We want a robotic follow-me golf trolley: an electric one that carries the bag and trails its owner round the course by itself, so he walks with both hands free. He wears a handset on his belt, and the trolley follows it or takes steering commands from it. It must notice people and trees in its way. The buyers are keen golfers, many past sixty, who walk the whole course and put the trolley in their own car. It's a premium product, so cost comes after how it works and feels. Plan for 3,000 a year.

It takes a 20 kg cart bag with a round base 240 mm across. It should keep up with a brisk walker, 6 km/h, and last 27 holes, about five hours, on one charge. Courses have short steep banks, so with the bag on it has to get up 25 degrees for a few seconds, on wet grass too. If the power or the handset drops out on a hill, it mustn't run away, and it has to stay put when parked. He should also be able to push it by hand, with the grip adjustable over at least 1.0 to 1.1 m above the ground. It lives outdoors, so splash-proof to IP44.

Folded, it has to go in a car boot: at most 800 mm wide, 450 deep and 750 high, and it should stand up by itself in the garage. Folding must need no tools. With the battery in, I want 18 kg at most, because someone has to lift it over the boot sill.

## Design

**What the hill and the boot demand**

My mass estimate for the layout below is 19.9 kg. With the bag that is 39.9 kg, or 391 N.

- Climb: 391 N × sin 25° = 165 N of pull.
- Hand push: I take 100 N at the grip.
- Kerb: each drive wheel carries about 150 N on the level. I take three times that, 450 N.

The boot allows 750 mm of height, yet the grip must reach 1.0 m and a climbing trolley needs a long wheelbase. Most of the mechanism follows from that conflict.

**Layout: a flat body between two wheels**

1. **Two driven wheels and a trailing castor.** The difference between the wheel speeds steers it, so there is no steering gear. The body is 412 mm wide and 80 mm thick, and stands upright between the wheels.

2. **A tail leg that folds and also draws out.** Opened, the wheelbase is 1,034 mm. With the bag's centre taken at 640 mm above the ground, the castor carries about 160 N on a 25° climb. That leaves 354 − 160 = 194 N on the drive wheels, so the tyres need a friction of 165/194 = 0.85. Without the 300 mm extension the figure would be about 1.3. A one-piece leg of the full length would stand 115 + 747 = 862 mm high when folded, too tall for the boot.

3. **Wheel arms that swing 60° forward.** They lift the frame by 57 mm. With fixed wheels, the parking roller and the frame's toes would drag on the grass.

4. **A mast that swings up half a turn.** Folded, it hangs in front of the face. A telescopic mast would also reach the grip height, but the upper bag cradle works 930 mm above the ground and would have to travel too.

**Getting up the bank and staying on it**

5. **Direct-drive hub motors.** The climb needs 165 N × 0.145 m / 2 = 12 N·m a wheel. The motors give 8 N·m rated and 20 N·m peak. Geared motors would be lighter but would drag when pushed by hand. The price is about 1.75 kg of motor parts in each wheel. At 130 rpm the 290 mm tyre runs at 7.1 km/h.

6. **Bearings at both ends of each motor.** Two 6003 bearings carry drum and lid, with the wheel load between them. Drum and lid have their registers and bearing seats turned in one chucking, because the magnetic air gap is only 0.5 mm.

7. **Braking without power.** Relays short the windings when the supply fails. That slows the trolley rather than stopping it. I estimate 0.6 m/s on 10° with the bag on. A pedal on the castor parks it.

8. **Limited braking torque.** An empty trolley would tip at an estimated 6.8 N·m a wheel, so the controller normally stays at 4 N·m. That still gives 2 × 4/0.145 = 55 N, which stops the loaded trolley from 7 km/h in about 1.4 m on the level. The obstacle sensor sees 3.5 m.

**Folding joints that carry load**

9. **Arm lock.** A 450 N kerb load acts 102 mm ahead of the cross tube: 46 N·m. A 5 mm pin through the tube takes it in notches, with about 1.5 kN at each end. A cam clamp removes the play.

10. **Tail leg, 35 × 3.2 mm aluminium 6061-T6.** The largest moment is at the inner foot bar: 160 N × 0.749 m − 89 N × 0.174 m = 104 N·m. Over 2,330 mm³ that is 45 MPa, against a yield of about 110 MPa for the softened metal beside a weld. That is a steady load only: jolts and fatigue at the foot bars' welds must be worked out before release, and the tube made stouter if they call for it. The 28 × 2.5 mm extension keeps 119 mm inside the leg when drawn out. Where it leaves the leg it carries 160 N × 0.412 m = 66 N·m, or 56 MPa. An 8 mm quick-release pin locks the hinge.

11. **Mast, 20 mm and 16 mm square steel tube.** With the mast drawn out and the grip 1,160 mm above the ground, a level push gives 100 N × 0.53 m = 53 N·m at the knuckle. Over 610 mm³ that is 87 MPa in the outer tube. A sprung 8 mm pin locks the mast both folded and raised.

12. **Handle.** Its toothed hub locks every 15°, and the mast slides 100 mm. Two adjoining steps with the slide cover grip heights of about 980 to 1,160 mm.

13. **Steel spine, 40 × 20 × 1.5 mm.** It joins mast, body and tail, so the plastic shells carry only themselves and the electrics.

**Holding the bag and finding the golfer**

14. **Foot bars and cradles.** The bent lugs stand 244 mm apart for the 240 mm base. Two cradles with shock cords hold the bag upright.

15. **Eyes in the face.** Eight infrared receivers look through slits in a fan and give the handset's bearing. Radio is to give its distance, but neither the radio nor the handset is in the model yet; both have to be designed. A time-of-flight module watches for obstacles.

16. **Battery.** The pack holds 25.9 V × 10.4 Ah = 269 Wh. At an average of 50 W that is 5.4 hours. It sits behind a screwed door on a keyed plug, with a 30 A fuse and main switch in the plus lead.

**Making 3,000 a year**

- Shells, door, grip, cradles and wheels: injection moulded. ASA where sun and looks matter, glass-filled nylon where there is load. The moulds need draft and even walls; whether 3,000 a year pays for them has to be costed.
- Wheel arms, motor drums and lids, mast knuckle: die-cast A380, machined only at seats, joint faces and holes.
- Frame: sawn tube and laser-cut steel plate, welded, then zinc flake under powder.
- Tail: sawn aluminium tube with laser-cut foot bars, welded.
- Bought: stators and magnet rings, bearings, battery, castor, quick-release pins, plunger, cam levers, connectors.

**Assembly, cables and service**

1. Weld and coat the frame, then press in its stop pins and set the rivet nuts.
2. Fit glands, fuses, switch and gasket to the rear shell, and screw it to the spine.
3. Fit boards, windows and light strip to the front shell, and close it with ten screws from behind.
4. Build each motor and wheel aside, pin it into its arm, and slide the arm onto the cross tube and fit its circlip.
5. Fit castor and extension to the tail, then bolt the tail between the frame cheeks.
6. Build the mast aside and bolt it on together with the carrying strap.

Each motor cable leaves through a groove in the axle, follows the arm and loops behind the body to take up the swing. An in-line connector lets a wheel and arm come off without opening the body.

**Check against the brief**

- Bag, 20 kg: not shown until the tail leg's welds are worked out for jolts and fatigue. Base, 240 mm: met. The lugs leave the middle free, so a round base of up to 250 mm fits.
- 6 km/h: met, 7.1 km/h.
- Five hours: 5.4 hours without the new brakes, if the 50 W average holds; to be tested. Holding two brakes open takes more than the 269/5 − 50 = 3.8 W to spare, so the pack must grow to suit.
- 25° bank: torque met. Grip missed on wet grass: at a friction of 0.6 I expect about 20°. Coming down 25° face first, the castor keeps only about 7 N, so the trolley is close to tipping forward; to be tested. Two small wheels ahead of the tyres must catch it; their reach, and their clearance at the foot of a bank, have to be worked out within the folded 450 mm. It must then be steered up wet banks castor first, where 354 − 7 = 347 N on the drive wheels needs a friction of only 165/347 = 0.48. That holds while the castor stays down, as the small wheels would take weight off the tyres; to be tested.
- No runaway: missed. On 10° it creeps instead of stopping, and on a steeper bank it runs faster; how fast is to be tested. Each drive wheel needs a spring-applied brake of over 12 N·m that closes gently when power or handset drops out. On a wet 25° bank the two brakes hold 0.6 × 347 = 208 N against 165 N while it faces downhill with the castor on the ground, but only 116 N facing uphill, so it must also go down such banks face first. The controller now stops braking when the castor lifts; with the small wheels on, it must keep braking.
- Parking: missed on slopes. Only the castor is braked. Facing downhill it carries about 72 N, so at a friction of 0.6 it holds 43 N, enough for about 6°. The drive wheels' brakes must close whenever it's parked too; facing uphill they hold only 0.6 × 194 = 116 N, so the pedal must be down as well. Then 0.6 × 354 = 212 N stands against 165 N on 25°.
- Following, steering from the handset and obstacles: to be tested once the radio and the handset are designed. The sensors look out of the face only, so the trolley is blind when it's driven castor first. A second time-of-flight module must look out past the castor.
- Pushing by hand: free only with the power on and the handset in range. Otherwise the shorted windings drag until both motor connectors are parted. A lever held at the grip must release the brakes and open the short.
- Grip 1.0 to 1.1 m: met.
- IP44: gasket, glands and sealed plugs are provided; to be tested.
- Folded size: met, about 684 × 389 × 663 mm with the cords tucked in; to be checked again with the small wheels on.
- Stands by itself: on its tyres and a roller; how much slope it bears is to be tested.
- No tools to fold: met, but there are many steps: two pins, a plunger, two cams, the mast's lock and clamp, the handle knobs and the cradle's button. The strap must also be laid back before the mast goes up.
- 18 kg: missed, 19.9 kg estimated. The hub motors and steel frame are the reason. An aluminium frame of stouter tubes, foamed tyres and shorter motors must save 1.9 kg plus whatever the additions weigh; to be worked out.
- Cost: not costed.

The model that follows has none of these changes yet, and can't be released until it has them all.

design.py (build123d, millimetres) builds the pieces and their assembly, and ends with product, the parts list, where each made piece names the folder of its shop programs. Its other words: bodies: what moves as one, the first standing still; joins: how the copies of a body hold; joints: a tree, each at 0 in the pose drawn; after: joints that move first; holds_by: the pair that keeps a setting, or hand, or load; stops: copies that meet at the end of a range; rolls: how it runs on the floor; springs: their two ends; cables: drawn only; order: each copy with the way it comes from, and how far; show: about six seconds of the product at work; comes_out: pulls right out; along: threaded on before the wire is fixed; yearly: how many are made in a year; spec: the ratings, loads, sizes and flows of such a product; turn: leaves its place by turning; drives: what moves each axis; tools: tool points with their payload. Part 1 of 4:

FILE: design.py
"""Follow-me golf trolley, folded. x runs along the axle, y backward, z up."""

import functools
import math

from build123d import *


SIDES = (-1, 1)  # left, right
WALL = 2.5  # of the shells
RIB = 3.2  # wall of the nylon fittings

# Drive wheel: z runs outward from the tyre's inner face.
TYRE_R, TYRE_W, TREAD_R, CROWN_R, SHOULDER_R = 145, 72, 140.5, 240, 7
AXLE_Z, WHEEL_X = TYRE_R, 259
STUDS, STUD_ROW, STUD_L, STUD_W, SHOULDER_STUD_R, BEAD_R = 30, 22, 21, 11, 141, 128
RIM_IN, RIM_BED, RIM_LIP = 117, 120, 124
CELLS, CELL_DEPTH, CELL_WALL, CELL_KNEES = 18, 38, 3, (93, 102)
WHEEL_BORE_R, WHEEL_BOLTS, WHEEL_BOLT_R, EAR_R = 65.2, 6, 74, 6

# Hub motor, direct drive, 27 slots and 30 poles
BEARING_D, BEARING_OUT, BEARING_W, BEARING_RACE = 17, 35, 10, 22.8  # 6003-2RS
BEARING_Z, JOURNAL_D, BEARING_SEAT_D = (1, 65), BEARING_D + 0.01, BEARING_OUT - 0.02  # k5 and N7
DRUM_R, DRUM_BORE_R, DRUM_NOSE, DRUM_FLOOR = 64, 60.5, -2, 6
FLANGE_Z, FLANGE_R = (TYRE_W + CELL_DEPTH) / 2, 69
MOUTH_Z, REGISTER_R, REGISTER_H = FLANGE_Z + 5, 63, 3
LID_FLANGE, LID_TOP, LID_R, CAP_WALL = 3.5, 80, 66.8, 2
LID_SEAT_FLOOR = BEARING_Z[1] + BEARING_W
OUTER_JOURNAL_D, OUTER_SHOULDER = BEARING_D - 0.01, BEARING_Z[1] - 0.3  # g6: the outer bearing is pressed into the lid and floats on the axle
CAST_STOCK = 0.5
SLOTS, POLES, STATOR_R, STATOR_Z, STACK, AIR_GAP, MAGNET_T = 27, 30, 54, 24, 25, 0.5, 3
MAGNET_RING_Z, END_TURNS = STATOR_Z - 2, 6
HALL_TURNS, HALL_R = (-20, 20, 60), 53  # in slot openings three slots apart, which is 120 electrical degrees
AXLE_END, AXLE_COLLAR_D, STATOR_BORE, AXLE_PIN_Z = -50, 22, 20, -31
STATOR_SEAT_D = STATOR_BORE + 0.03
KEY_W, KEY_L, KEY_Z, KEY_FLOOR = 6, 18, 37, 6.5  # DIN 6885
GROOVE_END, GROOVE_FLOOR, CABLE_EXIT, MOTOR_CABLE_D = 19, 2.5, -23, 5.5

# Body: x across, y up, z forward from its back.
BACK_Y, BODY_BOTTOM, BODY_TOP, BODY_HALF, TOP_HALF, WAIST = 60, 46, 534, 206, 157, 336
BODY_HALF_OUTLINE = [(BODY_HALF, BODY_BOTTOM, 39), (BODY_HALF, WAIST, 125), (TOP_HALF, BODY_TOP, 85)]
RIM_Z, FACE_Z, LEDGE_Z, SHELL_DRAFT, BACK_R = 77, 80, 72, 1.5, 8
RIM_T, STRIP_OUT, STRIP_IN, LEDGE_OUT = 1.4, 1.6, 6.7, 1.7  # inside the outline
SHELF_IN, GASKET_W, GASKET_T, SKIRT_Z = 3.8, 2, 3, 64
SHELF_Z = LEDGE_Z - WALL - 0.7 * GASKET_T  # the shell screws squeeze the gasket by 30 % between shelf and ledge
CHANNEL_HALF, RAMP_Y, RAMP_END = 24, 519, 54  # for the spine, and for the strap laid back under the mast's lock
WELL_Z, WELLS = 62, [(s * x, y) for s in SIDES for x, y in ((62, 63), (182, 90), (183, 245), (170, 372), (105, 495))]
BAND_Y, BAND_TOP_HALF, BAND_LOW_HALF, BAND_DEPTH = (406, 427), 174, 179, 3
FLUTE_PITCH, FLUTE_FIRST, FLUTE_R = 22, 89, 36
FLUTES = [s * (FLUTE_FIRST + k * FLUTE_PITCH) for s in SIDES for k in range(4)]
APERTURE, APERTURE_FLARE, RECEIVER_BACK, RECEIVER_FAN, BAFFLE_OUT = (3, 14), 40, 11, (5, 15, 25, 35), 7
WINDOW_Y, WINDOW_HALF, WINDOW_DEPTH, EYE_HALF = (259, 333), 166, 5, 26
WINDOW_MID, BAND_MID = sum(WINDOW_Y) / 2, sum(BAND_Y) / 2
DOOR_Y, DOOR_HALF, DOOR_GAP, DOOR_DEPTH, DOOR_CROWN = (57, 241), 170, 3.5, 3, 4
DOOR_SCREWS = [(0, 67), (0, 232)]
BAY_Y, BAY_HALF, BAY_FLOOR = (77, 221), 141, 53.5
PACK, PACK_PLUG, PACK_PADS = (278, 140, 24), (95, 185), (94, 204)
PACK_GUIDES = [(s * BAY_HALF, y) for s in SIDES for y in (100, 198)] + [(s * 100, y) for s in SIDES for y in BAY_Y]
PLUG_D, PLUG_H, PLUG_KEY, PLUG_FLAT = 16, 10, 6, 5.2  # the flats on its nose and its bush, from its axis
CONTROLLER, CONTROLLER_Z, BOARD_T = (220, 136), 58.5, 1.6
CONTROLLER_HOLES = [(s * x, y) for x, y in ((104, -28), (104, 46), (20, 52), (16, -62)) for s in SIDES]
POWER_PLUG, MOTOR_PLUG, SIGNAL_PLUGS = (-97, -56), (52, -59), {"tracking": (-40, 62), "obstacle": (0, 62), "light": (40, 62)}
TRACKER, TRACKER_Z, TRACKER_HOLES, TRACKER_PLUG = (342, 30), 64, [(s * x, 0) for s in SIDES for x in (56, 165)], (30, 0)
SENSOR_Z, SENSOR_EARS = 64, [(0, WINDOW_MID + s * 23) for s in SIDES]
PANEL_HOLE, FUSE_D = 12.2, 15
GLANDS, FUSE, CHARGER, CHARGE_FUSE = [(s * 150, 130) for s in SIDES], (120, 385), (140, 265), (140, 305)
SWITCH_Y, SWITCH_Z, SWITCH_WALL = 443, 52.5, 3.5

# Frame, behind and under the body
CROSS_D, CROSS_WALL, CROSS_Y, CROSS_Z = 25, 4, -4, 25
CIRCLIP_GROOVE_D, CIRCLIP_GROOVE_W, CIRCLIP_T, CIRCLIP_EDGE = 23.9, 1.3, 1.2, 2.2  # DIN 471
SPINE_W, SPINE_D, SPINE_WALL, SPINE_Z, SHELL_BOLTS, BUFFER_Z = 40, 20, 1.5, (20, 536), (85, 215, 350, 480), 440
PLATE_T, PLATE_BEND_R = 3, 2.5
ROLLER_Y, ROLLER_D, TOE_Y, TOE_Z = 142, 50, -46, 1.5  # folded, it stands between the roller and the cheeks' toes

# Wheel arm: x backward, y up, z outward from the arm's inner face.
LEG_X, LEG_T, LEG_FLOOR, LEG_SWING, LEG_PULL = 208, 16, 6.5, 60, 4.5
LEG_AXLE = (-CROSS_Y, AXLE_Z - CROSS_Z)
LEG_ELBOW, LEG_RIB, LEG_POCKET_R = (60, 68, 45), 5, 2.5
RING_R, RING_L, DOG_BORE, SLIT = 17.5, 38, CROSS_D + 0.6, 4
BUSH_BORE, BUSH_D, BUSH_L = CROSS_D + 0.1, 28, 50  # ISO 3547 sizes
STOP_PIN_D, CATCH_L, DOG_L = 5, 4, 8.5
STOP_PIN_X, CIRCLIP_X = LEG_X - RING_L - STOP_PIN_D / 2, LEG_X + LEG_T + LEG_PULL
CROSS_HALF = CIRCLIP_X + CIRCLIP_GROOVE_W + CIRCLIP_EDGE
CLIP_SCREW, CLIP_TURN, CLIP_REACH, CLIP_BORE, CLIP_T = (16, 19.5), 30, 11, 6, 1.2
LUG_X, LUG_Z, LUG_TOP, LUG_LOW, CAM_STUD_L = -32, (-36, -6), 11, -11, 20
CLAMP_X, CLAMP_Z = -24, sum(LUG_Z) / 2
BOSS_R, BOSS_RIB_R, BOSS_END = 14.5, 18, 47

# Tail leg with its castor
TAIL_D, TAIL_WALL, TAIL_Z, TAIL_ENDS, TAIL_LOCK, BUFFER_H = 35, 3.2, 115, (95, 540), 40, 14
TAIL_Y = BACK_Y + BUFFER_H + TAIL_D / 2
SLEEVE_D, TAIL_WASHER = 12, 2.4
TAIL_STOP = (140, TAIL_Z - (TAIL_D + SLEEVE_D) / 2)
EXTENSION_D, EXTENSION_WALL, EXTENSION_ENDS = 28, 2.5, (TAIL_Z + SLEEVE_D / 2 + 0.1, 594)
TAIL_TRAVEL = 300  # drawn out, it keeps the weight on the drive wheels uphill
PLUNGER_Z, PLUNGER_D, PLUNGER_PITCH, PLUNGER_PIN, PLUNGER_THREAD, PLUNGER_BOSS_D, GUIDE_DEPTH = 515, 10, 1, 5, 17, 16, 1.2
PLUNGER_X = EXTENSION_D / 2 + 0.4 + PLUNGER_THREAD
BAG_Y, BAG_D = 267, 240  # opened, the bag stands between the foot bars' lugs
FOOT_BAR, FOOT_LUG_X, FOOT_LUG_H, FOOT_LUG_AT, FOOT_BEND_R = (170, 50, 5), (30, 68), 25, 35, 7.5
FOOT_LUG_Z = {s: TAIL_Z + BAG_Y - TAIL_Y + s * (BAG_D / 2 + 2) for s in SIDES}
YOKE_Z, YOKE_REACH, YOKE_T, YOKE_GAP, YOKE_BOSS_TOP, YOKE_TOP = 562, 58, 4.5, EXTENSION_D + 0.4, 16, 24.5
YOKE_LOW, YOKE_HALF, YOKE_LOCK = -EXTENSION_D / 2 - YOKE_T, YOKE_GAP / 2 + RIB, EXTENSION_D / 2 + 3.2
LOCK_PIN, LOCK_WIRE, LOCK_RING, LOCK_STEM, LOCK_DROP, LOCK_LIFT = (15, 42), 3, (30, 28), 16, 7, 2.5
LOCK_REST, LOCK_SPRING_Z, LOCK_COLLAR = 28.5, (-20, 8), (6, 6)
CASTOR_D, CASTOR_W, CASTOR_TRAIL, CASTOR_HEAD, STEM_D, STEM_L = 125, 32, 32, 16, 10, 50
PEDAL_AT, PEDAL_PRESS = (18, -22.5), 10
GROUND_IN_USE = CROSS_Z + Vector(LEG_AXLE).rotate(Axis.Z, LEG_SWING).Y - TYRE_R
CASTOR_DROP = TAIL_Z - GROUND_IN_USE + YOKE_LOW - CASTOR_D / 2

# Mast head
PIVOT_Y, PIVOT_Z, LINK_HALF = 9, 551, 12
LOCK_RISE, LOCK_D, LOCK_SHANK_D, LOCK_OUT = 22, 8, 6, 9.5  # the lock pin lies high enough to pass over the link
HEAD_IN, HEAD_HALF, HEAD_TOP, LIP_W, REAR_LIP_W, LIP_REACH = 15.5, 54.5, 10, 14, 24, 60.5
LIP_END = LOCK_RISE + 7.5
KNUCKLE_HALF, KNUCKLE_GAP, KNUCKLE_Z, KNUCKLE_AHEAD, KNUCKLE_BACK, KNUCKLE_PIN_Z = HEAD_IN - 0.25, 16, (-21, 39), 14, 15, -11
STRAP_W, STRAP_T, STRAP_IN, STRAP_RISE, STRAP_LEAN, STRAP_EYE = 30, 2, 20.2, 89, 6, 12
TAB_T, TAB_DROP, TAB_HALF, TAB_STUDS = 2, 31, 17, [(s * 8, -LOCK_RISE) for s in SIDES]
LOCK_KNOB_Z, LOCK_KNOB_D, LOCK_KNOB_L, E_CLIP = 12, 13, 22, (7, 14, 0.9)  # DIN 6799
LOCK_KNOB_BORE, LOCK_KNURL = LOCK_SHANK_D - 0.08, 0.15  # the knob is pressed over a knurl on the shank's end

# Mast
MAST_Y, MAST_W, MAST_WALL, MAST_R, MAST_LOW = -74, 20, 1.6, 3, 184
MAST_TOP, MAST_OFFSET = PIVOT_Z + KNUCKLE_Z[1], MAST_Y - PIVOT_Y
INNER_W, INNER_WALL, INNER_R, INNER_Z, MAST_TRAVEL, COLLAR_STUD_D = 16, 1.5, 2, (28, 480), 100, 4
MAST_STOP_D, MAST_STOP_Z = 4, 366  # the pin that ends the slide; folded, it lies behind the grip
SLOT_W, SLOT_L, SLOT_Z = MAST_STOP_D + 1, MAST_TRAVEL + MAST_STOP_D + 0.4, MAST_STOP_Z + MAST_TRAVEL / 2
CRADLE_Z, CRADLE_AHEAD, CRADLE_SEAT, COLLAR_GAP, COLLAR_FRONT = 227, 30, 9, 18, 15
LEVER_Z, LEVER_AHEAD, CAM_R, CAM_THROW, PAD_D = 204, 24, 6.5, 2, 12
PAD_FREE, PAD_L, PAD_HOLE = 5, 3.5, 6.5  # the pad is a ring, and bulges into its hole when squeezed
SHOE_D, SHOE_L = PAD_D - 0.2, LEVER_AHEAD - CAM_R - CAM_THROW - INNER_W / 2 - PAD_L
BUTTON_R, BUTTON_D, BUTTON_SLEEVE, BUTTON_OUT, LATCH_MOUTH = 13.5, 6, (8, 12), 4.5, 8.6  # locks the cradle, folded and open

# Bag cradles, for a bag of 240 across, and their shock cords
CRADLE_W, CRADLE_H, BARREL_R, BARREL_L = 13, 24, 6.5, COLLAR_GAP - 0.4
CRADLE_RIB, CRADLE_RIB_X, CRADLE_RIB_PITCH, KNOT_ROOM = 1.8, 15.5, 11, 20
UPPER_HORN = [(57, CRADLE_SEAT + CRADLE_W / 2, 32), (99, 66, 90), (131, 96, 0)]
LOWER_HORN = [(33, CRADLE_W / 2, 12), (37, 82, 22), (88, 110, 90), (120, 156, 0)]
LOWER_CRADLE_Z, CRADLE_BOLT_X = 280, 9
CORD_D, CORD_PITCH, CORD_ROOT, SLIDER_L, FERRULE_Z, FERRULE_L = 4, 20, 12, 16, 9, 6

# Handle: x across, y along its tubes from the hinge.
HANDLE_Y, HANDLE_Z, HANDLE_LEAN, HANDLE_OFFSET = MAST_Y + 13.5, 58, 4, 21
HUB_HALF, HUB_DRUM_R, HUB_DRUM_HALF, HUB_WALL, HUB_PIN_Y = 37, 23, 56.8, 2.3, -24
ROSETTE_TEETH, ROSETTE_W, ROSETTE_H, ROSETTE_FLANK, ROSETTE_GAP, HANDLE_SHIFT = 24, 3.4, 1.7, 20, 0.2, 2
SOCKET_R, SOCKET_HALF, SOCKET_D, SOCKET_ENDS, SOCKET_PIN_Y = HUB_DRUM_R, 18, 31, (-9, 71), 45
TUBE_D, TUBE_WALL, TUBE_END, TUBE_TOP, TUBE_KNEE, TUBE_SPLAY, TUBE_BEND_R = 25, 1.5, 8, 322, 101, 33, 55
TUBE_X = HUB_DRUM_HALF + ROSETTE_GAP + SOCKET_HALF
TUBE_CORNER_X = TUBE_X + (TUBE_TOP - TUBE_KNEE) * math.tan(math.radians(TUBE_SPLAY))
GRIP_TURN = 90 + TUBE_SPLAY
GRIP_HALF = TUBE_CORNER_X - TUBE_BEND_R * math.tan(math.radians(GRIP_TURN / 2))
GRIP_R, GRIP_WALL, SCOOP_R, SCOOP_DEPTH, TRIM_T, TRIM_W = 19.5, 2.3, 340, 4.5, 1.2, 2.5
KNOB_R, KNOB_H, KNOB_RIM, KNOB_RIBS, KNOB_X, KNOB_INSERT = 29, 22, -0.3, 32, TUBE_X + SOCKET_HALF + 1.6, (8, 9, 0, 12)

LOW = (Align.CENTER, Align.CENTER, Align.MIN)
HIGH = (Align.CENTER, Align.CENTER, Align.MAX)
CUT = Mode.SUBTRACT
X, Y, Z = Vector(1, 0, 0), Vector(0, 1, 0), Vector(0, 0, 1)


def slope(height, degrees):
    return abs(height) * math.tan(math.radians(degrees))


def polar(radius, degrees, corner=0):
    return radius * math.cos(math.radians(degrees)), radius * math.sin(math.radians(degrees)), corner


def oblong(x0, x1, y0, y1, corner=0):
    return [(x0, y0, corner), (x1, y0, corner), (x1, y1, corner), (x0, y1, corner)]


def both_sides(half):
    return half + [(-x, y, r) for x, y, r in reversed(half)]


def at(point, axis=Z, across=None):
    return Location(Plane(origin=Vector(point), x_dir=across, z_dir=axis))


def outline(corners, inset=0.0, on=Plane.XY):
    """A sketch through corners (x, y, radius), drawn in by inset."""
    corners = [(*c, 0)[:3] for c in corners]
    if sum(a[0] * b[1] - b[0] * a[1] for a, b in zip(corners, corners[1:] + corners[:1])) < 0:
        corners.reverse()
    points, bends = [Vector(c[:2]) for c in corners], []
    for k, point in enumerate(points):
        a, b = (point - points[k - 1]).normalized(), (points[(k + 1) % len(points)] - point).normalized()
        turn = math.atan2(a.cross(b).Z, a.dot(b))
        tip = point + Z.cross(a + b) * inset / (1 + a.dot(b))
        radius = corners[k][2] and max(corners[k][2] - inset * math.copysign(1, turn), 0.4)
        reach = radius * math.tan(abs(turn) / 2)
        bends.append((tip - a * reach, tip + (b - a).normalized() * radius * (1 / math.cos(turn / 2) - 1), tip + b * reach))
    with BuildSketch(on) as sketch:
        with BuildLine():
            for k, (start, middle, end) in enumerate(bends):
                if (start - bends[k - 1][2]).length > 1e-6:
                    Line(bends[k - 1][2], start)
                if (end - start).length > 1e-6:
                    ThreePointArc(start, middle, end)
        make_face()
    return sketch.sketch


def taper(corners, *levels, on=Plane.XY, mode=Mode.ADD):
    """A drafted extrusion of one outline through levels (height, inset)."""
    return loft([outline(corners, inset, on.offset(height)) for height, inset in levels], ruled=True, mode=mode)


def turned(profile, mode=Mode.ADD):
    """A profile (radius, z, corner radius) revolved about z."""
    return revolve(outline(profile, on=Plane.XZ), Axis.Z, mode=mode)


def post(spots, z0, z1, d0, d1, mode=Mode.ADD):
    """Drafted bosses or cored holes along z, d0 across at z0 and d1 at z1."""
    (z0, d0), (z1, d1) = sorted([(z0, d0), (z1, d1)])
    with Locations(*[(x, y, z0) for x, y, *_ in spots]):
        if d0 == d1:
            Cylinder(d0 / 2, z1 - z0, align=LOW, mode=mode)
        else:
            Cone(d0 / 2, d1 / 2, z1 - z0, align=LOW, mode=mode)


def drill(holes):
    """Holes (mouth, direction, diameter, depth)."""
    for mouth, along, d, depth in holes:
        with Locations(at(mouth, along)):
            Cylinder(d / 2, depth, align=LOW, mode=CUT)


def countersink(holes, d):
    with Locations(*[at(mouth, along) for mouth, along, *_ in holes]):
        Cone(d / 2, d / 2 - 1.2, 1.2, align=LOW, mode=CUT)


def drill_point(hole):
    mouth, along, d, depth = hole
    with Locations(at(Vector(mouth) + along * depth, along)):
        Cone(d / 2, 0, 0.3 * d, align=LOW, mode=CUT)


def through(centre, along, d, span):
    return Vector(centre) - along * span / 2, along, d, span


def both_ways(height, draft, inset=0.0):
    """Levels that lean in from a parting at z = 0."""
    low, high = height if isinstance(height, tuple) else (-height, height)
    lean = math.copysign(1, draft)
    return (low, inset + lean * slope(low, abs(draft))), (0, inset), (high, inset + lean * slope(high, abs(draft)))


BODY = both_sides(BODY_HALF_OUTLINE)
BAND = both_sides([(BAND_LOW_HALF, BAND_Y[0], 1.5), (BAND_TOP_HALF, BAND_Y[1], 1.5)])
WINDOW = oblong(-WINDOW_HALF, WINDOW_HALF, *WINDOW_Y, 2)
DOOR_RECESS = both_sides([(DOOR_HALF, DOOR_Y[0], 18), (DOOR_HALF, DOOR_Y[1], 2)])
BAY = oblong(-BAY_HALF, BAY_HALF, *BAY_Y, 6)
SHOULDER = math.degrees(math.atan2(BODY_HALF - TOP_HALF, BODY_TOP - WAIST))
SWITCH_WAY = X.rotate(Axis.Y, SHELL_DRAFT).rotate(Axis.Z, SHOULDER)
SWITCH_AT = Vector(BODY_HALF - slope(SWITCH_Y - WAIST, SHOULDER), SWITCH_Y, SWITCH_Z) - X.rotate(Axis.Z, SHOULDER) * slope(RIM_Z - SWITCH_Z, SHELL_DRAFT)
SWITCH_SEAT = at(SWITCH_AT - SWITCH_WAY * SWITCH_WALL, SWITCH_WAY, Y.rotate(Axis.Z, SHOULDER))
REAR_SHELL_HOLES = [through(SWITCH_AT - SWITCH_WAY * SWITCH_WALL / 2, -SWITCH_WAY, PANEL_HOLE, SWITCH_WALL + 1)]
LIGHT_LEAD = (-60, BODY_TOP - 5.4)
# Each receiver lies inward of its slit by another amount, so that the eight look out in a fan of overlapping sectors.
RECEIVERS = [s * (FLUTE_FIRST + k * FLUTE_PITCH - slope(RECEIVER_BACK, angle)) for s in SIDES for k, angle in enumerate(RECEIVER_FAN)]


# ---------------------------------------------------------------- body

def tub(wall):
    """The rear shell's outer body, or with a wall the room inside it."""
    levels = [(wall, SHELF_IN + slope(SHELF_Z - wall, 0.5)), (SHELF_Z, SHELF_IN)] if wall else [(0, slope(RIM_Z, SHELL_DRAFT)), (RIM_Z, 0)]
    with BuildPart() as body:
        taper(BODY, *levels)
        fillet(body.edges().group_by(Axis.Z)[0], BACK_R - wall)
        channel = both_sides([(CHANNEL_HALF + 1 + wall, -1, 0), (CHANNEL_HALF + wall, SPINE_D + wall, 2 + wall)])
        extrude(outline(channel, on=Plane.XZ), BODY_TOP + 1, dir=Y, mode=CUT)
        ramp = [(SPINE_D - 3, CHANNEL_HALF, RAMP_Y), (RAMP_END, CHANNEL_HALF - 0.7, BODY_TOP)]
        loft([outline(oblong(-half - wall, half + wall, y - 1.1 * wall, BODY_TOP + 1), on=Plane.XY.offset(z)) for z, half, y in ramp], ruled=True, mode=CUT)
        for y in FOOT_LUG_Z.values():  # pockets for the foot bars' lugs
            taper(oblong(-FOOT_LUG_X[1] - 5, FOOT_LUG_X[1] + 5, y - 9, y + 14, 4), (0, -wall), (SPINE_D - 2 + wall, 0.5 - wall), mode=CUT)
        post(WELLS, 0, WELL_Z - WALL + wall, 11.6 + 2 * wall, 9.6 + 2 * wall, CUT)
    return body.part


def rear_shell_moulding():
    with BuildPart() as shell:
        add(tub(0))
        add(tub(WALL), mode=CUT)
        taper(BODY, (SHELF_Z, RIM_T + 0.1), (RIM_Z, RIM_T), mode=CUT)
        with Locations(SWITCH_SEAT):  # a flat seat for the switch, down to the floor
            with Locations((0, 9.5, 0)):
                Box(32, SWITCH_Z + 7, 2, align=(Align.CENTER, Align.MAX, Align.MIN))
        post(WELLS, WELL_Z - WALL, WELL_Z, 4.6, 4.6, CUT)
        post([(0, y) for y in SHELL_BOLTS], SPINE_D, SPINE_D + WALL, 5.5, 5.5, CUT)
        post([*GLANDS, CHARGER, CHARGE_FUSE], 0, WALL, PANEL_HOLE, PANEL_HOLE, CUT)
        post([FUSE], 0, WALL, FUSE_D + 0.2, FUSE_D + 0.2, CUT)
    return shell.part


def make_rear_shell():
    with BuildPart() as shell:
        add(rear_shell_moulding())
        drill(REAR_SHELL_HOLES)
    return shell.part


def keyed(spot, z0, z1, d, flat, mode=Mode.ADD):
    """A round with a flat on its +y side."""
    with BuildSketch(Plane((*spot, z0)), mode=Mode.PRIVATE) as section:
        Circle(d / 2)
        with Locations((0, flat)):
            Rectangle(d, d, align=(Align.CENTER, Align.MIN), mode=CUT)
    return extrude(section.sketch, z1 - z0, dir=Z, mode=mode)


def make_front_shell():
    under, ledge = FACE_Z - WALL, LEDGE_Z - WALL
    recesses = [(BAND, BAND_DEPTH), (WINDOW, WINDOW_DEPTH), (DOOR_RECESS, DOOR_DEPTH)]
    band_under, window_under, door_floor = under - BAND_DEPTH, under - WINDOW_DEPTH, FACE_Z - DOOR_DEPTH
    boards = [([(x, WINDOW_MID + y) for x, y in CONTROLLER_HOLES], CONTROLLER_Z), ([(x, BAND_MID + y) for x, y in TRACKER_HOLES], TRACKER_Z), (SENSOR_EARS, SENSOR_Z)]
    with BuildPart() as skirt:  # leads the face into the rear shell
        taper(BODY, (SKIRT_Z, SHELF_IN + 1.2), (SKIRT_Z + 2, SHELF_IN + 0.3), (ledge, SHELF_IN + 0.2))
        taper(BODY, (SKIRT_Z, SHELF_IN + 2.2), (ledge, SHELF_IN + 2.4), mode=CUT)
    with BuildPart() as shell:
        taper(BODY, (LEDGE_Z, STRIP_IN), (FACE_Z, STRIP_IN + 0.3))
        fillet(shell.edges().group_by(Axis.Z)[-1], 1.5)
        taper(BODY, (ledge, LEDGE_OUT), (LEDGE_Z, LEDGE_OUT + 0.1))  # the light strip lies before this ledge, the gasket behind it
        taper(BODY, (ledge, STRIP_IN + WALL - 0.1), (under, STRIP_IN + WALL + 0.2), mode=CUT)
        add(skirt.part)
        for corners, depth in recesses:
            taper(corners, (under - depth, 0.2 - WALL), (under, 0.1 - WALL))
        taper(BAY, (BAY_FLOOR - WALL, 0.6 - WALL), (door_floor - WALL, -WALL))
        # Bosses, guides and openings
        for spots, end, boss, pilot, depth in ((WELLS, WELL_Z, 8, 3.3, 12), *((spots, end, 6.5, 2.3, 9) for spots, end in boards)):
            post(spots, end, under, boss, boss + 0.5)
            post(spots, end, end + depth, pilot, pilot, CUT)
        for corners, depth in recesses:
            taper(corners, (FACE_Z - depth, 0), (FACE_Z, -0.2), mode=CUT)
        taper(BAY, (BAY_FLOOR, 0.6), (door_floor, 0), mode=CUT)
        post(PACK_GUIDES, BAY_FLOOR, BAY_FLOOR + 14, 3.5, 3.25)  # they centre the pack before it meets its plug, and carry it
        post(PACK_GUIDES, BAY_FLOOR + 14, door_floor - 1, 3.25, 0.6)
        for edge, floor in ((BAND_Y[0], FACE_Z - BAND_DEPTH), (WINDOW_Y[0], FACE_Z - WINDOW_DEPTH)):  # room for the gate marks of band and window
            taper(oblong(-3.5, 3.5, edge, edge + 4, 1), (floor - 0.6, 0.1), (floor, 0), mode=CUT)
        post(DOOR_SCREWS, door_floor - 10.5, door_floor - WALL, 9.5, 10)
        post(DOOR_SCREWS, door_floor - 8, door_floor, 5, 5, CUT)
        for x in FLUTES:  # a slit before each receiver, and a baffle between it and the next
            slit = oblong(x - APERTURE[0] / 2, x + APERTURE[0] / 2, BAND_MID - APERTURE[1] / 2, BAND_MID + APERTURE[1] / 2, 0.5)
            taper(slit, (band_under, -slope(WALL - 0.5, APERTURE_FLARE)), (band_under + WALL - 0.5, 0), (band_under + WALL, 0.02), mode=CUT)
            if abs(x) < max(FLUTES):
                middle = x + math.copysign(BAFFLE_OUT, x)
                taper(oblong(middle - 0.75, middle + 0.75, BAND_MID - 10, BAND_MID + 10), (TRACKER_Z + 1.2, 0.1), (band_under, 0))
        extrude(outline(oblong(-8, 8, WINDOW_MID - 15, WINDOW_MID + 15, 5), on=Plane.XY.offset(window_under)), WALL, mode=CUT)
        keyed(PACK_PLUG, BAY_FLOOR - WALL, BAY_FLOOR, PANEL_HOLE, PLUG_FLAT + 0.1, CUT)
        with Locations((*LIGHT_LEAD, ledge)):  # inside the gasket; the light strip's lead is potted in it
            Box(4, 1.6, WALL, align=LOW, mode=CUT)
            Box(8, 4, ledge - SKIRT_Z, align=HIGH, mode=CUT)
    return shell.part


def make_sensor_band():
    thick = BAND_DEPTH + 0.3
    with BuildPart() as band:
        taper(BAND, (0, 0.2), (thick, 0.4))
        sag = FLUTE_R - math.sqrt(FLUTE_R**2 - (FLUTE_PITCH / 2 - 0.6) ** 2)
        with Locations(*[(x, BAND_MID, thick + FLUTE_R - sag) for x in FLUTES]):  # one flute before each receiver
            Cylinder(FLUTE_R, 30, rotation=(90, 0, 0), mode=CUT)
    return band.part


def make_sensor_window():
    eye = oblong(-EYE_HALF, EYE_HALF, WINDOW_Y[0] + 5, WINDOW_Y[1] - 5, 4)
    with BuildPart() as window:
        taper(WINDOW, (0, 0.3), (WALL, 0.4))
        taper(eye, (WALL, 0), (WALL + 2.5, 0.6))
        taper(eye, (0, 2.2), (2.5, 2.8), mode=CUT)
        for side in SIDES:
            taper(oblong(side * 10 - 1.2, side * 10 + 1.2, WINDOW_Y[0] + 8, WINDOW_Y[1] - 8, 1), (WALL + 2.5, 0), (WALL + 3.7, 0.3))
    return window.part


def make_battery_door():
    plate = both_sides([(DOOR_HALF - DOOR_GAP, DOOR_Y[0] + DOOR_GAP, 14.5), (DOOR_HALF - DOOR_GAP, DOOR_Y[1] - 0.4, 2)])
    crown = oblong(-BAY_HALF, BAY_HALF, *BAY_Y, 12)
    with BuildPart() as door:
        taper(plate, (0, 0), (DOOR_DEPTH, 0.15))
        taper(crown, (DOOR_DEPTH, -2), (DOOR_DEPTH + DOOR_CROWN, 6))
        taper(crown, (0, -1), (DOOR_CROWN, 7), mode=CUT)
        post(DOOR_SCREWS, 0, DOOR_DEPTH, 4.5, 4.5, CUT)
    return door.part


def make_board(size, holes):
    with BuildPart() as board:
        with BuildSketch():
            RectangleRounded(*size, 3)
            with Locations(*holes):
                Circle(1.6, mode=CUT)
        extrude(amount=BOARD_T)
    return board.part


def make_controller_board():
    return make_board(CONTROLLER, CONTROLLER_HOLES)


def make_tracking_board():
    return make_board(TRACKER, TRACKER_HOLES)


# ---------------------------------------------------------------- frame

def round_tube(d, wall, z0, z1, holes):
    with BuildPart() as tube:
        with BuildSketch(Plane.XY.offset(z0)):
            Circle(d / 2)
            Circle(d / 2 - wall, mode=CUT)
        extrude(amount=z1 - z0)
        drill(holes)
    return tube.part


def box_tube(w, h, wall, corner, z0, z1, holes):
    with BuildPart() as tube:
        with BuildSketch(Plane.XY.offset(z0)):
            RectangleRounded(w, h, corner)
            RectangleRounded(w - 2 * wall, h - 2 * wall, corner - wall, mode=CUT)
        extrude(amount=z1 - z0)
        drill(holes)
    return tube.part


CROSS_TUBE_HOLES = [through((0, 0, s * STOP_PIN_X), X, STOP_PIN_D, CROSS_D) for s in SIDES]
CROSS_CHAMFER = 0.5
RIVET_NUT_D, RIVET_NUT_HEAD = 7, 9  # M5, countersunk
SPINE_HOLES = [((x, y * SPINE_D / 2, z), Y * -y, RIVET_NUT_D, SPINE_WALL)
               for x, y, z in [(0, -1, z) for z in SHELL_BOLTS] + [(s * CRADLE_BOLT_X, 1, LOWER_CRADLE_Z) for s in SIDES]]


def make_cross_tube():
    with BuildPart() as tube:
        add(round_tube(CROSS_D, CROSS_WALL, -CROSS_HALF, CROSS_HALF, CROSS_TUBE_HOLES))
        for s in SIDES:
            turned(oblong(CIRCLIP_GROOVE_D / 2, CROSS_D, s * CIRCLIP_X, s * (CIRCLIP_X + CIRCLIP_GROOVE_W)), CUT)
            turned([(CROSS_D / 2 - CROSS_CHAMFER, s * CROSS_HALF), (CROSS_D / 2 + CROSS_CHAMFER, s * CROSS_HALF), (CROSS_D / 2 + CROSS_CHAMFER, s * (CROSS_HALF - 2 * CROSS_CHAMFER))], CUT)
    return tube.part


def make_spine():
    with BuildPart() as spine:
        add(box_tube(SPINE_W, SPINE_D, SPINE_WALL, MAST_R, *SPINE_Z, SPINE_HOLES))
        countersink(SPINE_HOLES, RIVET_NUT_HEAD)
    return spine.part


def make_frame_cheek():
    """Ties the cross tube to the spine, and carries the tail hinge and the parking roller."""
    nose, under_body, spine, back, top = CROSS_Y - 19, BODY_BOTTOM - 2, BACK_Y - SPINE_D + 5, ROLLER_Y + 14, TAIL_Z + TAIL_LOCK + 14
    with BuildPart() as cheek:
        with BuildSketch():
            add(outline([(TOE_Y, TOE_Z, 3.5), (back, 10, 13), (back, TAIL_STOP[1] + 8, 16), (TAIL_Y + TAIL_LOCK + 8, TAIL_Z + 16, 16), (TAIL_Y + 10, top, 16),
                         (spine, top, 6), (spine, under_body, 3), (nose, under_body, 17), (nose, 14, 6), (TOE_Y, TOE_Z + 7.5, 3.5)]))
            add(outline([(68, 22, 10), (120, 25, 12), (134, 45, 12), (134, 70, 12), (112, 94, 12), (68, 97, 10)]), mode=CUT)
            with Locations((CROSS_Y, CROSS_Z)):
                Circle(CROSS_D / 2 + 0.1, mode=CUT)
            with Locations((TAIL_Y, TAIL_Z), (TAIL_Y, TAIL_Z + TAIL_LOCK), (TAIL_Y + TAIL_LOCK, TAIL_Z), TAIL_STOP, (ROLLER_Y, ROLLER_D / 2)):
                Circle(4.15, mode=CUT)
        extrude(amount=PLATE_T)
    return cheek.part


HEAD_HOLES = [through((0, 0, 0), X, 6.2, 2 * (HEAD_IN + PLATE_T))] + [
    ((0, s * LIP_REACH, -s * LOCK_RISE), Y * -s, LOCK_D + 0.4, PLATE_T) for s in SIDES]


def make_mast_head():
    """A channel round the mast's pivot; the lock pin enters the front lip when folded and the rear lip when raised."""
    t, r, floor = PLATE_T, PLATE_BEND_R, -LINK_HALF
    with BuildPart() as head:
        channel = both_sides([(HEAD_IN + t, floor - t, r + t), (HEAD_IN + t, HEAD_TOP, 0), (HEAD_IN, HEAD_TOP, 0), (HEAD_IN, floor, r)])
        extrude(outline(channel, on=Plane.XZ), HEAD_HALF, both=True)
        extrude(outline([(-HEAD_HALF, floor - t), (HEAD_HALF, floor - t), (HEAD_HALF, HEAD_TOP, 8), (-HEAD_HALF, HEAD_TOP, 8)], on=Plane.YZ), 30, both=True, mode=Mode.INTERSECT)
        front = [(-LIP_REACH, LIP_END), (-LIP_REACH, floor - t, r + t), (0, floor - t), (0, floor), (t - LIP_REACH, floor, r), (t - LIP_REACH, LIP_END)]
        rear = [(0, floor - t), (LIP_REACH - t, floor - t, r), (LIP_REACH - t, -LIP_END), (LIP_REACH, -LIP_END), (LIP_REACH, floor, r + t), (0, floor)]
        for lip, width in ((front, LIP_W), (rear, REAR_LIP_W)):
            extrude(outline(lip, on=Plane.YZ), width / 2, both=True)
        drill(HEAD_HOLES)
    return head.part


STRAP_HOLES = [through((0, 0, 0), X, STRAP_EYE, 2 * (STRAP_IN + STRAP_T))]


def strap_moulding():
    out, edge = STRAP_IN + STRAP_T, STRAP_W / 2
    with BuildPart() as strap:
        taper(both_sides([(out, -STRAP_W, 0), (out, STRAP_RISE + out, out - 0.2)]), *both_ways(edge, 0.6), on=Plane.XZ)
        taper(both_sides([(STRAP_IN, -2 * STRAP_W, 0), (STRAP_IN, STRAP_RISE + STRAP_IN, STRAP_IN - 0.2)]), *both_ways(edge, -0.6), on=Plane.XZ, mode=CUT)
        ends = [(-edge - 0.1, 0.5 - edge, 14.5), (edge + 0.1, 0.5 - edge, 14.5), (edge + 0.1, 2 * STRAP_RISE), (-edge - 0.1, 2 * STRAP_RISE)]
        extrude(outline(ends, on=Plane.YZ), 30, both=True, mode=Mode.INTERSECT)
    return strap.part


def make_carrying_strap():
    with BuildPart() as strap:
        add(strap_moulding())
        drill(STRAP_HOLES)
    return strap.part


# ---------------------------------------------------------------- wheel arms

LEG_SLIT = [(LUG_X - 30, -SLIT / 2 - 1.3), (-9, 0.5 - SLIT / 2), (-9, SLIT / 2 - 0.5), (LUG_X - 30, SLIT / 2 + 1.3)]
BUSH_FLOOR = LEG_T - BUSH_L
LEG_WAISTS = [((0, 0), BUSH_FLOOR, DOG_BORE), (LEG_AXLE, BOSS_END / 2, BEARING_D - CAST_STOCK - 1.5)]  # where the cores of the two bores meet


def leg_tooth(start, span, length):
    """A sector on the ring's end, between two notches for the stop pin."""
    flank = STOP_PIN_D / 2 + 0.1
    with BuildPart() as tooth:
        post([(0, 0)], -RING_L - length, -RING_L, 2 * RING_R - 1.6, 2 * RING_R - 1.2)
        sector = [(0, 0), polar(30, start), polar(40, start + span / 2), polar(30, start + span)]
        taper(sector, (-RING_L - length, flank + slope(length, 1)), (-RING_L, flank), mode=Mode.INTERSECT)
    return tooth.part


@functools.cache
def leg_casting():
    ax, ay = LEG_AXLE
    dog, catch = leg_tooth(0, 180 - LEG_SWING, DOG_L), leg_tooth(-LEG_SWING, LEG_SWING, CATCH_L)
    nose, head = RING_R + 0.8, BOSS_R + 1
    arm = [(-nose, -nose, nose), (12.4, -nose, nose), LEG_ELBOW, (ax + 8, ay + head, head), (ax - head, ay + head, head), (ax - head, ay - 6, head), (11, 84, 22), (11, 38, 18), (-nose, 10, nose)]
    # The wheel stands outboard and twists the arm, so its ribs run zigzag between the front and the rear wall
    front, rear = [(-7.5, 16), (13.5, 37), (13.5, 84), (-5.5, 110)], [(26, 12), (47, 49.5), (50, 66, 4), (46.5, 82.5), (27, 110)]
    round_ring, round_boss = [(17.5, -3.5, 5.5), (10, 14.5, 9)], [(16.5, 125, 4.5), (10, 110, 8)]
    pockets = [[*front[:2], rear[0], *round_ring], [front[1], *rear[:3]], [*front[1:3], rear[2]], [front[2], *rear[2:]], [rear[4], *round_boss, front[3], front[2]]]
    with BuildPart() as leg:
        taper(arm, (0, 0), (LEG_T, slope(LEG_T, 1.5)))
        post([(0, 0)], -RING_L, 0, 2 * RING_R - 1.2, 2 * RING_R)
        lug = [(LUG_X, LUG_LOW, 5), (-10, LUG_LOW, 0), (-10, LUG_TOP, 0), (LUG_X, LUG_TOP, 3)]
        taper(lug, (LUG_Z[0], 0.5), (0, 0))
        # Folded and open, the stop pin lies in the notches between dogs and catches. Pulled outward, the catches pass it; the dogs end the swing.
        with PolarLocations(0, 2):
            add([dog, catch])
        post([LEG_AXLE], LEG_T, BOSS_END, 2 * BOSS_R, 2 * BOSS_R - 1.2)
        for k in range(6):
            rib = Plane((ax, ay, 0)).rotated((0, 0, 30 + 60 * k))
            taper(oblong(BOSS_R - 4, BOSS_RIB_R, -2.5, 2.5, 1.8), (0, 0), (BOSS_END, 0.7), on=rib)
        for pocket in pockets:
            taper([(*corner, LEG_POCKET_R + LEG_RIB / 2)[:3] for corner in pocket], (0, LEG_RIB / 2), (LEG_T - LEG_FLOOR, LEG_RIB / 2 + 0.4), mode=CUT)
        for (spot, middle, waist), ends in zip(LEG_WAISTS, ((-RING_L - DOG_L, LEG_T), (0, BOSS_END))):
            for end in ends:
                post([spot], middle, end, waist, waist + 2 * slope(end - middle, 1), CUT)
        for spot, bore, end, inward in (((0, 0), BUSH_D, LEG_T, -2), (LEG_AXLE, BEARING_D, 0, 1.5), (LEG_AXLE, BEARING_D, BOSS_END, -1.5)):  # lead-in
            post([spot], end, end + inward, bore + 1.6, bore + 1.6 - 2 * abs(inward), CUT)
        cable_slot = oblong(ax + 4, ax + 24, ay - 3.6, ay + 3.6)
        taper(cable_slot, (WHEEL_X + CABLE_EXIT - LEG_X, 0), (BOSS_END, -0.7), mode=CUT)
        extrude(outline(LEG_SLIT), 50, both=True, mode=CUT)
    return leg.part


LEG_BORES = [((0, 0, LEG_T), -Z, BUSH_D, BUSH_L), ((*LEG_AXLE, BOSS_END), -Z, JOURNAL_D + 0.03, BOSS_END)]
LEG_HOLES = [((CLAMP_X, LUG_TOP, CLAMP_Z), -Y, 6.6, LUG_TOP), ((CLAMP_X, LUG_LOW, CLAMP_Z), Y, 6, -LUG_LOW),
             through((*LEG_AXLE, WHEEL_X + AXLE_PIN_Z - LEG_X), X, 6, 2 * BOSS_R), ((*CLIP_SCREW, LEG_T), -Z, 4, LEG_FLOOR)]


@functools.cache
def make_right_wheel_arm():
    with BuildPart() as leg:
        add(leg_casting())
        drill(LEG_BORES + LEG_HOLES)
        drill_point(LEG_BORES[0])
    return leg.part


def make_left_wheel_arm():
    with BuildPart() as leg:
        add(make_right_wheel_arm())
        mirror(about=Plane.XY, mode=Mode.REPLACE)
    return leg.part


# ---------------------------------------------------------------- hub motors and wheels

AXLE_TIP = BEARING_Z[1] + BEARING_W
AXLE_PROFILE = [(JOURNAL_D / 2 - 0.8, AXLE_END), (JOURNAL_D / 2, AXLE_END + 0.8), (JOURNAL_D / 2, BEARING_Z[0] + BEARING_W), (AXLE_COLLAR_D / 2, BEARING_Z[0] + BEARING_W),
                (AXLE_COLLAR_D / 2, STATOR_Z), (STATOR_SEAT_D / 2, STATOR_Z), (STATOR_SEAT_D / 2, OUTER_SHOULDER - 0.5), (STATOR_SEAT_D / 2 - 0.5, OUTER_SHOULDER),
                (OUTER_JOURNAL_D / 2, OUTER_SHOULDER), (OUTER_JOURNAL_D / 2, AXLE_TIP - 0.8), (OUTER_JOURNAL_D / 2 - 0.8, AXLE_TIP)]


def make_motor_axle():
    with BuildPart() as axle:
        turned([(0, AXLE_END), *AXLE_PROFILE, (0, AXLE_TIP)])
        with BuildSketch(Plane.YZ.offset(KEY_FLOOR)):
            with Locations((0, KEY_Z)):
                SlotOverall(KEY_L, KEY_W, rotation=90)
        extrude(amount=10, mode=CUT)
        with BuildSketch(Plane.YZ.offset(GROOVE_FLOOR)):  # open at the axle's end, so that the bearing passes over the cable; potted in silicone
            with Locations((0, (AXLE_END + GROOVE_END) / 2)):
                SlotCenterToCenter(GROOVE_END - AXLE_END, KEY_W, rotation=90)
        extrude(amount=10, mode=CUT)
        drill([through((0, 0, AXLE_PIN_Z), X, 6, BEARING_D)])
    return axle.part


WHEEL_BOLT_SPOTS = [polar(WHEEL_BOLT_R, 360 / WHEEL_BOLTS * k)[:2] for k in range(WHEEL_BOLTS)]
DRUM_HOLES = [((x, y, MOUTH_Z), -Z, 5, MOUTH_Z - FLANGE_Z) for x, y in WHEEL_BOLT_SPOTS]


def ears(parting, far):
    tip = WHEEL_BOLT_R + EAR_R
    for k in range(WHEEL_BOLTS):
        taper([(FLANGE_R - 3.5, -8), (tip, -5, 5.5), (tip, 5, 5.5), (FLANGE_R - 3.5, 8)], (parting, 0), (far, 0.25), on=Plane.XY.rotated((0, 0, 360 / WHEEL_BOLTS * k)))


def drum_casting():
    s, seat, lip = CAST_STOCK, BEARING_OUT / 2, MOUTH_Z + REGISTER_H + CAST_STOCK
    with BuildPart() as drum:
        turned([(15, DRUM_NOSE), (22, DRUM_NOSE, 1.5), (22.6, DRUM_FLOOR, 1.5), (DRUM_R - 0.2, DRUM_FLOOR, 5), (DRUM_R + 0.7, FLANGE_Z), (FLANGE_R - 0.3, FLANGE_Z), (FLANGE_R, MOUTH_Z + s),
                (REGISTER_R + s + 0.2, MOUTH_Z + s), (REGISTER_R + s, lip), (DRUM_BORE_R - 0.3, lip), (DRUM_BORE_R - 1.3, MAGNET_RING_Z + s), (DRUM_BORE_R - 1.5, MAGNET_RING_Z + s),
                (DRUM_BORE_R - 1.9, DRUM_FLOOR + 3, 2), (22.5, DRUM_FLOOR + 3, 1), (22.2, BEARING_Z[0] + BEARING_W + 1, 0.8), (seat - 0.3, BEARING_Z[0] + BEARING_W + 1),
                (seat - 0.85, BEARING_Z[0] + s), (15.3, BEARING_Z[0] + s)])
        ears(MOUTH_Z + s, FLANGE_Z)
    return drum.part


def make_motor_drum():
    seat, lip = BEARING_SEAT_D / 2, MOUTH_Z + REGISTER_H
    with BuildPart() as drum:
        add(drum_casting())
        turned([(0, BEARING_Z[0]), (seat, BEARING_Z[0]), (seat, MAGNET_RING_Z), (DRUM_BORE_R, MAGNET_RING_Z), (DRUM_BORE_R, lip - 0.5), (DRUM_BORE_R + 0.5, lip),
                (REGISTER_R - 0.52, lip), (REGISTER_R - 0.02, lip - 0.5), (REGISTER_R - 0.02, MOUTH_Z), (90, MOUTH_Z), (90, lip + 2), (0, lip + 2)], CUT)
        drill(DRUM_HOLES)
    return drum.part


DOME = [(LID_R, MOUTH_Z + LID_FLANGE, 0), (LID_R - 0.2, 68, 4), (60, LID_TOP, 2)]


def lid_casting():
    s, seat, under = CAST_STOCK, BEARING_OUT / 2, LID_TOP - 3
    with BuildPart() as lid:
        turned([(REGISTER_R - 0.3, MOUTH_Z - s), (FLANGE_R, MOUTH_Z - s), (FLANGE_R - 0.2, MOUTH_Z + LID_FLANGE), *DOME, (0, LID_TOP), (0, under), (14.8, under), (15, LID_SEAT_FLOOR - s),
                (seat - 0.85, LID_SEAT_FLOOR - s), (seat - 0.3, BEARING_Z[1] - 0.5), (21.5, BEARING_Z[1] - 0.5, 0.8), (22.2, under, 1.5), (58, under, 2), (REGISTER_R - 0.6, 69, 3)])
        ears(MOUTH_Z - s, MOUTH_Z + LID_FLANGE)
        post(WHEEL_BOLT_SPOTS, MOUTH_Z - s, MOUTH_Z + LID_FLANGE, 5.9, 5.5, CUT)
    return lid.part


def make_motor_lid():
    seat, floor = BEARING_SEAT_D / 2, MOUTH_Z + REGISTER_H + 0.5
    with BuildPart() as lid:
        add(lid_casting())
        turned([(0, MOUTH_Z - 2), (90, MOUTH_Z - 2), (90, MOUTH_Z), (REGISTER_R + 0.5, MOUTH_Z), (REGISTER_R, MOUTH_Z + 0.5), (REGISTER_R, floor), (seat, floor), (seat, LID_SEAT_FLOOR), (0, LID_SEAT_FLOOR)], CUT)
    return lid.part


CAP_RIM_Z = MOUTH_Z + LID_FLANGE + 1.5


def make_hub_cap():
    w = CAP_WALL
    with BuildPart() as cap:
        turned([(LID_R + 0.2, CAP_RIM_Z), (LID_R + 0.2 + w, CAP_RIM_Z), (LID_R + w, 68.6, 6), (61.4, LID_TOP + w, 3), (0, LID_TOP + w), (0, LID_TOP), (60.2, LID_TOP, 2), (LID_R, 68.1, 4)])
        for k in range(5):
            spoke = Plane.XY.offset(LID_TOP).rotated((0, 0, 72 * k + 44))
            extrude(outline([polar(7, 0, 1.5), polar(57, -18, 3), polar(60, 0, 40), polar(57, 18, 3)], on=spoke), w, mode=CUT)
            taper(oblong(2.5, 19, -1.1, 1.1, 1), (0, 0), (w + 1.2, 0.3), on=spoke)  # an arm of the star
    return cap.part


def make_honeycomb_wheel():
    half, pitch, (low, high), edge = CELL_DEPTH / 2, 360 / CELLS, CELL_KNEES, TYRE_W / 2
    outer = [polar(125, -pitch / 2), polar(125, pitch / 2), polar(high, pitch / 2), polar(low, 0), polar(high, -pitch / 2)]
    inner = [polar(high, pitch / 2), polar(low, pitch), polar(58, pitch), polar(58, 0), polar(low, 0)]
    with BuildPart() as cell:
        for corners in (outer, inner):
            taper(corners, *both_ways(half, -1, CELL_WALL / 2))
        ring = [(RIM_IN + 0.4, half), (WHEEL_BORE_R + 3.3, half), (WHEEL_BORE_R + 3.6, 0), (WHEEL_BORE_R + 3.3, -half), (RIM_IN + 0.4, -half), (RIM_IN, 0)]
        turned(ring, Mode.INTERSECT)
    with BuildPart() as sector:  # the cells round one bolt's boss
        with PolarLocations(0, CELLS // WHEEL_BOLTS, -pitch, 360 / WHEEL_BOLTS):
            add(cell.part)
        for side in SIDES:
            post(WHEEL_BOLT_SPOTS[:1], 0, side * half, 11.6, 11, CUT)
        for side in SIDES:
            post(WHEEL_BOLT_SPOTS[:1], 0, side * half, 5.4, 5.8)
            post([(WHEEL_BORE_R - 2.5, 0)], 0, side * half, 10.4, 11)  # keeps the wall even
    with BuildPart() as wheel:
        section = [(WHEEL_BORE_R + 0.3, half), (RIM_IN + 0.4, half), (RIM_LIP - 3, edge), (RIM_LIP, edge), (RIM_LIP, edge - 2), (RIM_BED, half)]
        turned([(WHEEL_BORE_R, 0), *section, *[(r, -z) for r, z in reversed(section)]])
        with PolarLocations(0, WHEEL_BOLTS):
            add(sector.part, mode=CUT)
    return wheel.part

def make_tyre():
    edge = TYRE_W / 2
    shoulder = TREAD_R - CROWN_R + math.sqrt(CROWN_R**2 - edge**2)
    with BuildPart() as stud:
        diamond = lambda l, w: [(-w / 2, 0), (0, -l / 2), (w / 2, 0), (0, l / 2)]
        loft([outline(diamond(STUD_L + 4, STUD_W + 3), on=Plane.YZ.offset(TREAD_R - 2.5)), outline(diamond(5, 2), on=Plane.YZ.offset(TYRE_R))], ruled=True)
    with BuildPart() as half_studs:  # one on each shoulder
        for s in SIDES:
            half_diamond = lambda l, w, side: [(-w / 2, s * side), (-w / 2, s * (side - 1.5)), (0, s * (side - l)), (w / 2, s * (side - 1.5)), (w / 2, s * side)]
            loft([outline(half_diamond(16, STUD_W + 6, edge - 0.7), on=Plane.YZ.offset(shoulder - 7)), outline(half_diamond(4, 3, edge - 1.4), on=Plane.YZ.offset(SHOULDER_STUD_R))], ruled=True)
    with BuildPart() as tyre:
        bead = [(BEAD_R - 1.5, edge - 0.1, 0), (BEAD_R, edge + 1, 1), (BEAD_R + 1.5, edge - 0.2, 0)]
        half = [(RIM_BED, CELL_DEPTH / 2, 0), (RIM_LIP, edge - 2, 0), (RIM_LIP, edge, 0), *bead, (shoulder, edge - 0.5, SHOULDER_R)]
        turned([*half, (TREAD_R + 0.6, 0, CROWN_R), *[(r, -z, c) for r, z, c in reversed(half)]])
        centre = Pos(TREAD_R - CROWN_R, 0, 0)
        for row in (-1, 0, 1):
            lean = centre * Rot(0, row * math.degrees(STUD_ROW / CROWN_R), 0) * centre.inverse()
            with Locations(*[Rot(0, 0, 90 + 360 / STUDS * (k + abs(row) / 2)) * lean for k in range(STUDS)]):
                add(stud.part)
        with PolarLocations(0, STUDS, 90):
            add(half_studs.part)
    return tyre.part


# ---------------------------------------------------------------- mast

KNUCKLE_FRONT = MAST_OFFSET - KNUCKLE_AHEAD
KNUCKLE_HOLES = [through((0, 0, 0), X, 6.1, 2 * HEAD_IN), through((0, MAST_OFFSET, KNUCKLE_PIN_Z), X, 5, 2 * KNUCKLE_HALF),
                 ((0, KNUCKLE_FRONT, LOCK_RISE), Y, LOCK_D + 0.2, KNUCKLE_AHEAD + KNUCKLE_BACK), *[((x, KNUCKLE_FRONT, LOCK_RISE + z), Y, 3, 5) for x, z in TAB_STUDS]]
KNUCKLE_SOCKET, KNUCKLE_SOCKET_R = MAST_W + 0.25, 2.5


def knuckle_casting():
    low, high = KNUCKLE_Z
    back, horn, eye = MAST_OFFSET + KNUCKLE_BACK, -LIP_REACH - 1, LINK_HALF - 1.8
    side = [(KNUCKLE_FRONT - 1, low), (back, low), (back + 2, -LINK_HALF, 2), (-28, -LINK_HALF), (0, -eye), (eye, -eye, eye - 0.1),
            (eye, eye, eye - 0.1), (0, eye), (-28, LINK_HALF), (horn + 0.7, LINK_HALF, 3), (horn, high, 4), (KNUCKLE_FRONT - 1, high)]
    with BuildPart() as knuckle:
        taper(oblong(-KNUCKLE_HALF, KNUCKLE_HALF, KNUCKLE_FRONT, 20, 4), *both_ways(KNUCKLE_Z, 1))
        extrude(outline(side, on=Plane.YZ), 20, both=True, mode=Mode.INTERSECT)
        for sx in SIDES:
            for sz in SIDES:  # chamfers clear the bends of the mast head
                corner = [(sx * (KNUCKLE_HALF + x), sz * (LINK_HALF + z)) for x, z in ((-3, 1), (1, 1), (1, -3))]
                extrude(outline(corner, on=Plane.XZ), HEAD_HALF + 1, dir=-Y, mode=CUT)
        taper(oblong(-KNUCKLE_GAP / 2, KNUCKLE_GAP / 2, back, 30, 1.5), *both_ways(KNUCKLE_Z, -1.6), mode=CUT)
        half = KNUCKLE_SOCKET / 2
        taper(oblong(-half, half, MAST_OFFSET - half, MAST_OFFSET + half, MAST_R), (low, 0.3), (0, 0.85), (high, 0.3), mode=CUT)
    return knuckle.part


def make_mast_knuckle():
    with BuildPart() as knuckle:
        add(knuckle_casting())
        with BuildSketch(Plane.XY.offset(KNUCKLE_Z[0])):
            with Locations((0, MAST_OFFSET)):
                RectangleRounded(KNUCKLE_SOCKET, KNUCKLE_SOCKET, KNUCKLE_SOCKET_R)
        extrude(amount=KNUCKLE_Z[1] - KNUCKLE_Z[0], mode=CUT)
        drill(KNUCKLE_HOLES)
    return knuckle.part


def make_lock_tab():
    """Studded to the knuckle, it guides the lock pin's shank and ends its travel."""
    with BuildPart() as tab:
        extrude(outline(both_sides([(TAB_HALF + 3, -TAB_DROP, 8), (7.5, -11, 6), (7.5, 7.5, 7.4)])), TAB_T)
        post([(0, 0)], 0, TAB_T, LOCK_SHANK_D + 0.5, LOCK_SHANK_D + 0.5, CUT)
        post(TAB_STUDS, 0, TAB_T, 3.3, 3.3, CUT)
    return tab.part


# Along the lock pin, z runs forward from the knuckle's front. Inside the mast a spring pushes its clip against the rear wall.
LOCK_TIP, LOCK_END = KNUCKLE_FRONT + LIP_REACH - PLATE_T - 1, LOCK_KNOB_Z + 12
LOCK_CLIP_Z, LOCK_SEAT_Z = [-KNUCKLE_AHEAD + s * (MAST_W / 2 - MAST_WALL) for s in SIDES]
LOCK_SPRING_L, LOCK_GROOVE_W = LOCK_SEAT_Z - LOCK_CLIP_Z - E_CLIP[2], 1


def make_mast_lock_pin():
    r, shank, groove = LOCK_D / 2, LOCK_SHANK_D / 2, LOCK_CLIP_Z + LOCK_GROOVE_W
    with BuildPart() as pin:
        turned([(0, LOCK_TIP), (r - 0.8, LOCK_TIP), (r, LOCK_TIP + 0.8), (r, LOCK_CLIP_Z), (E_CLIP[0] / 2, LOCK_CLIP_Z), (E_CLIP[0] / 2, groove), (r, groove),
                (r, -LOCK_OUT), (shank, -LOCK_OUT), (shank, LOCK_END - 0.5), (shank - 0.5, LOCK_END), (0, LOCK_END)])
    return pin.part


def coil(wire, outside, length):
    with BuildPart() as spring:
        turned(oblong(outside / 2 - wire, outside / 2, 0, length))
    return spring.part


MAST_SPRING, SWIVEL_SPRING = (0.8, 11, LOCK_SPRING_L), (0.5, 4.6, LOCK_SPRING_Z[1] - LOCK_SPRING_Z[0])


def make_mast_lock_spring():
    return coil(*MAST_SPRING)


OUTER_MAST_HOLES = [through((0, 0, PIVOT_Z + LOCK_RISE), Y, LOCK_D + 1, MAST_W), through((0, 0, PIVOT_Z + KNUCKLE_PIN_Z), X, 5, MAST_W),
                    ((-MAST_W / 2, 0, CRADLE_Z), X, COLLAR_STUD_D, MAST_WALL + 1), ((0, -MAST_W / 2, LEVER_Z), Y, PAD_D, MAST_WALL + 1),
                    through((0, 0, MAST_STOP_Z), Y, MAST_STOP_D, MAST_W)]
INNER_MAST_HOLES = [through((0, 0, HANDLE_Z + HUB_PIN_Y), X, 5, INNER_W)]


def make_outer_mast():
    return box_tube(MAST_W, MAST_W, MAST_WALL, MAST_R, MAST_LOW, MAST_TOP, OUTER_MAST_HOLES)


def make_inner_mast():
    """Drawn out, its slots are still deep in the outer mast, so that the handle's twist passes through closed tube only."""
    with BuildPart() as mast:
        add(box_tube(INNER_W, INNER_W, INNER_WALL, INNER_R, *INNER_Z, INNER_MAST_HOLES))
        with BuildSketch(Plane.XZ):  # the stop pin runs in them and ends the travel; the side walls stay whole and carry the shear
            with Locations((0, SLOT_Z)):
                SlotOverall(SLOT_L, SLOT_W, rotation=90)
        extrude(amount=INNER_W, both=True, mode=CUT)
    return mast.part


COLLAR_HALF, COLLAR_LOW, LEVER_DROP = MAST_W / 2 + 0.1 + RIB + 0.3, MAST_LOW - CRADLE_Z, LEVER_Z - CRADLE_Z
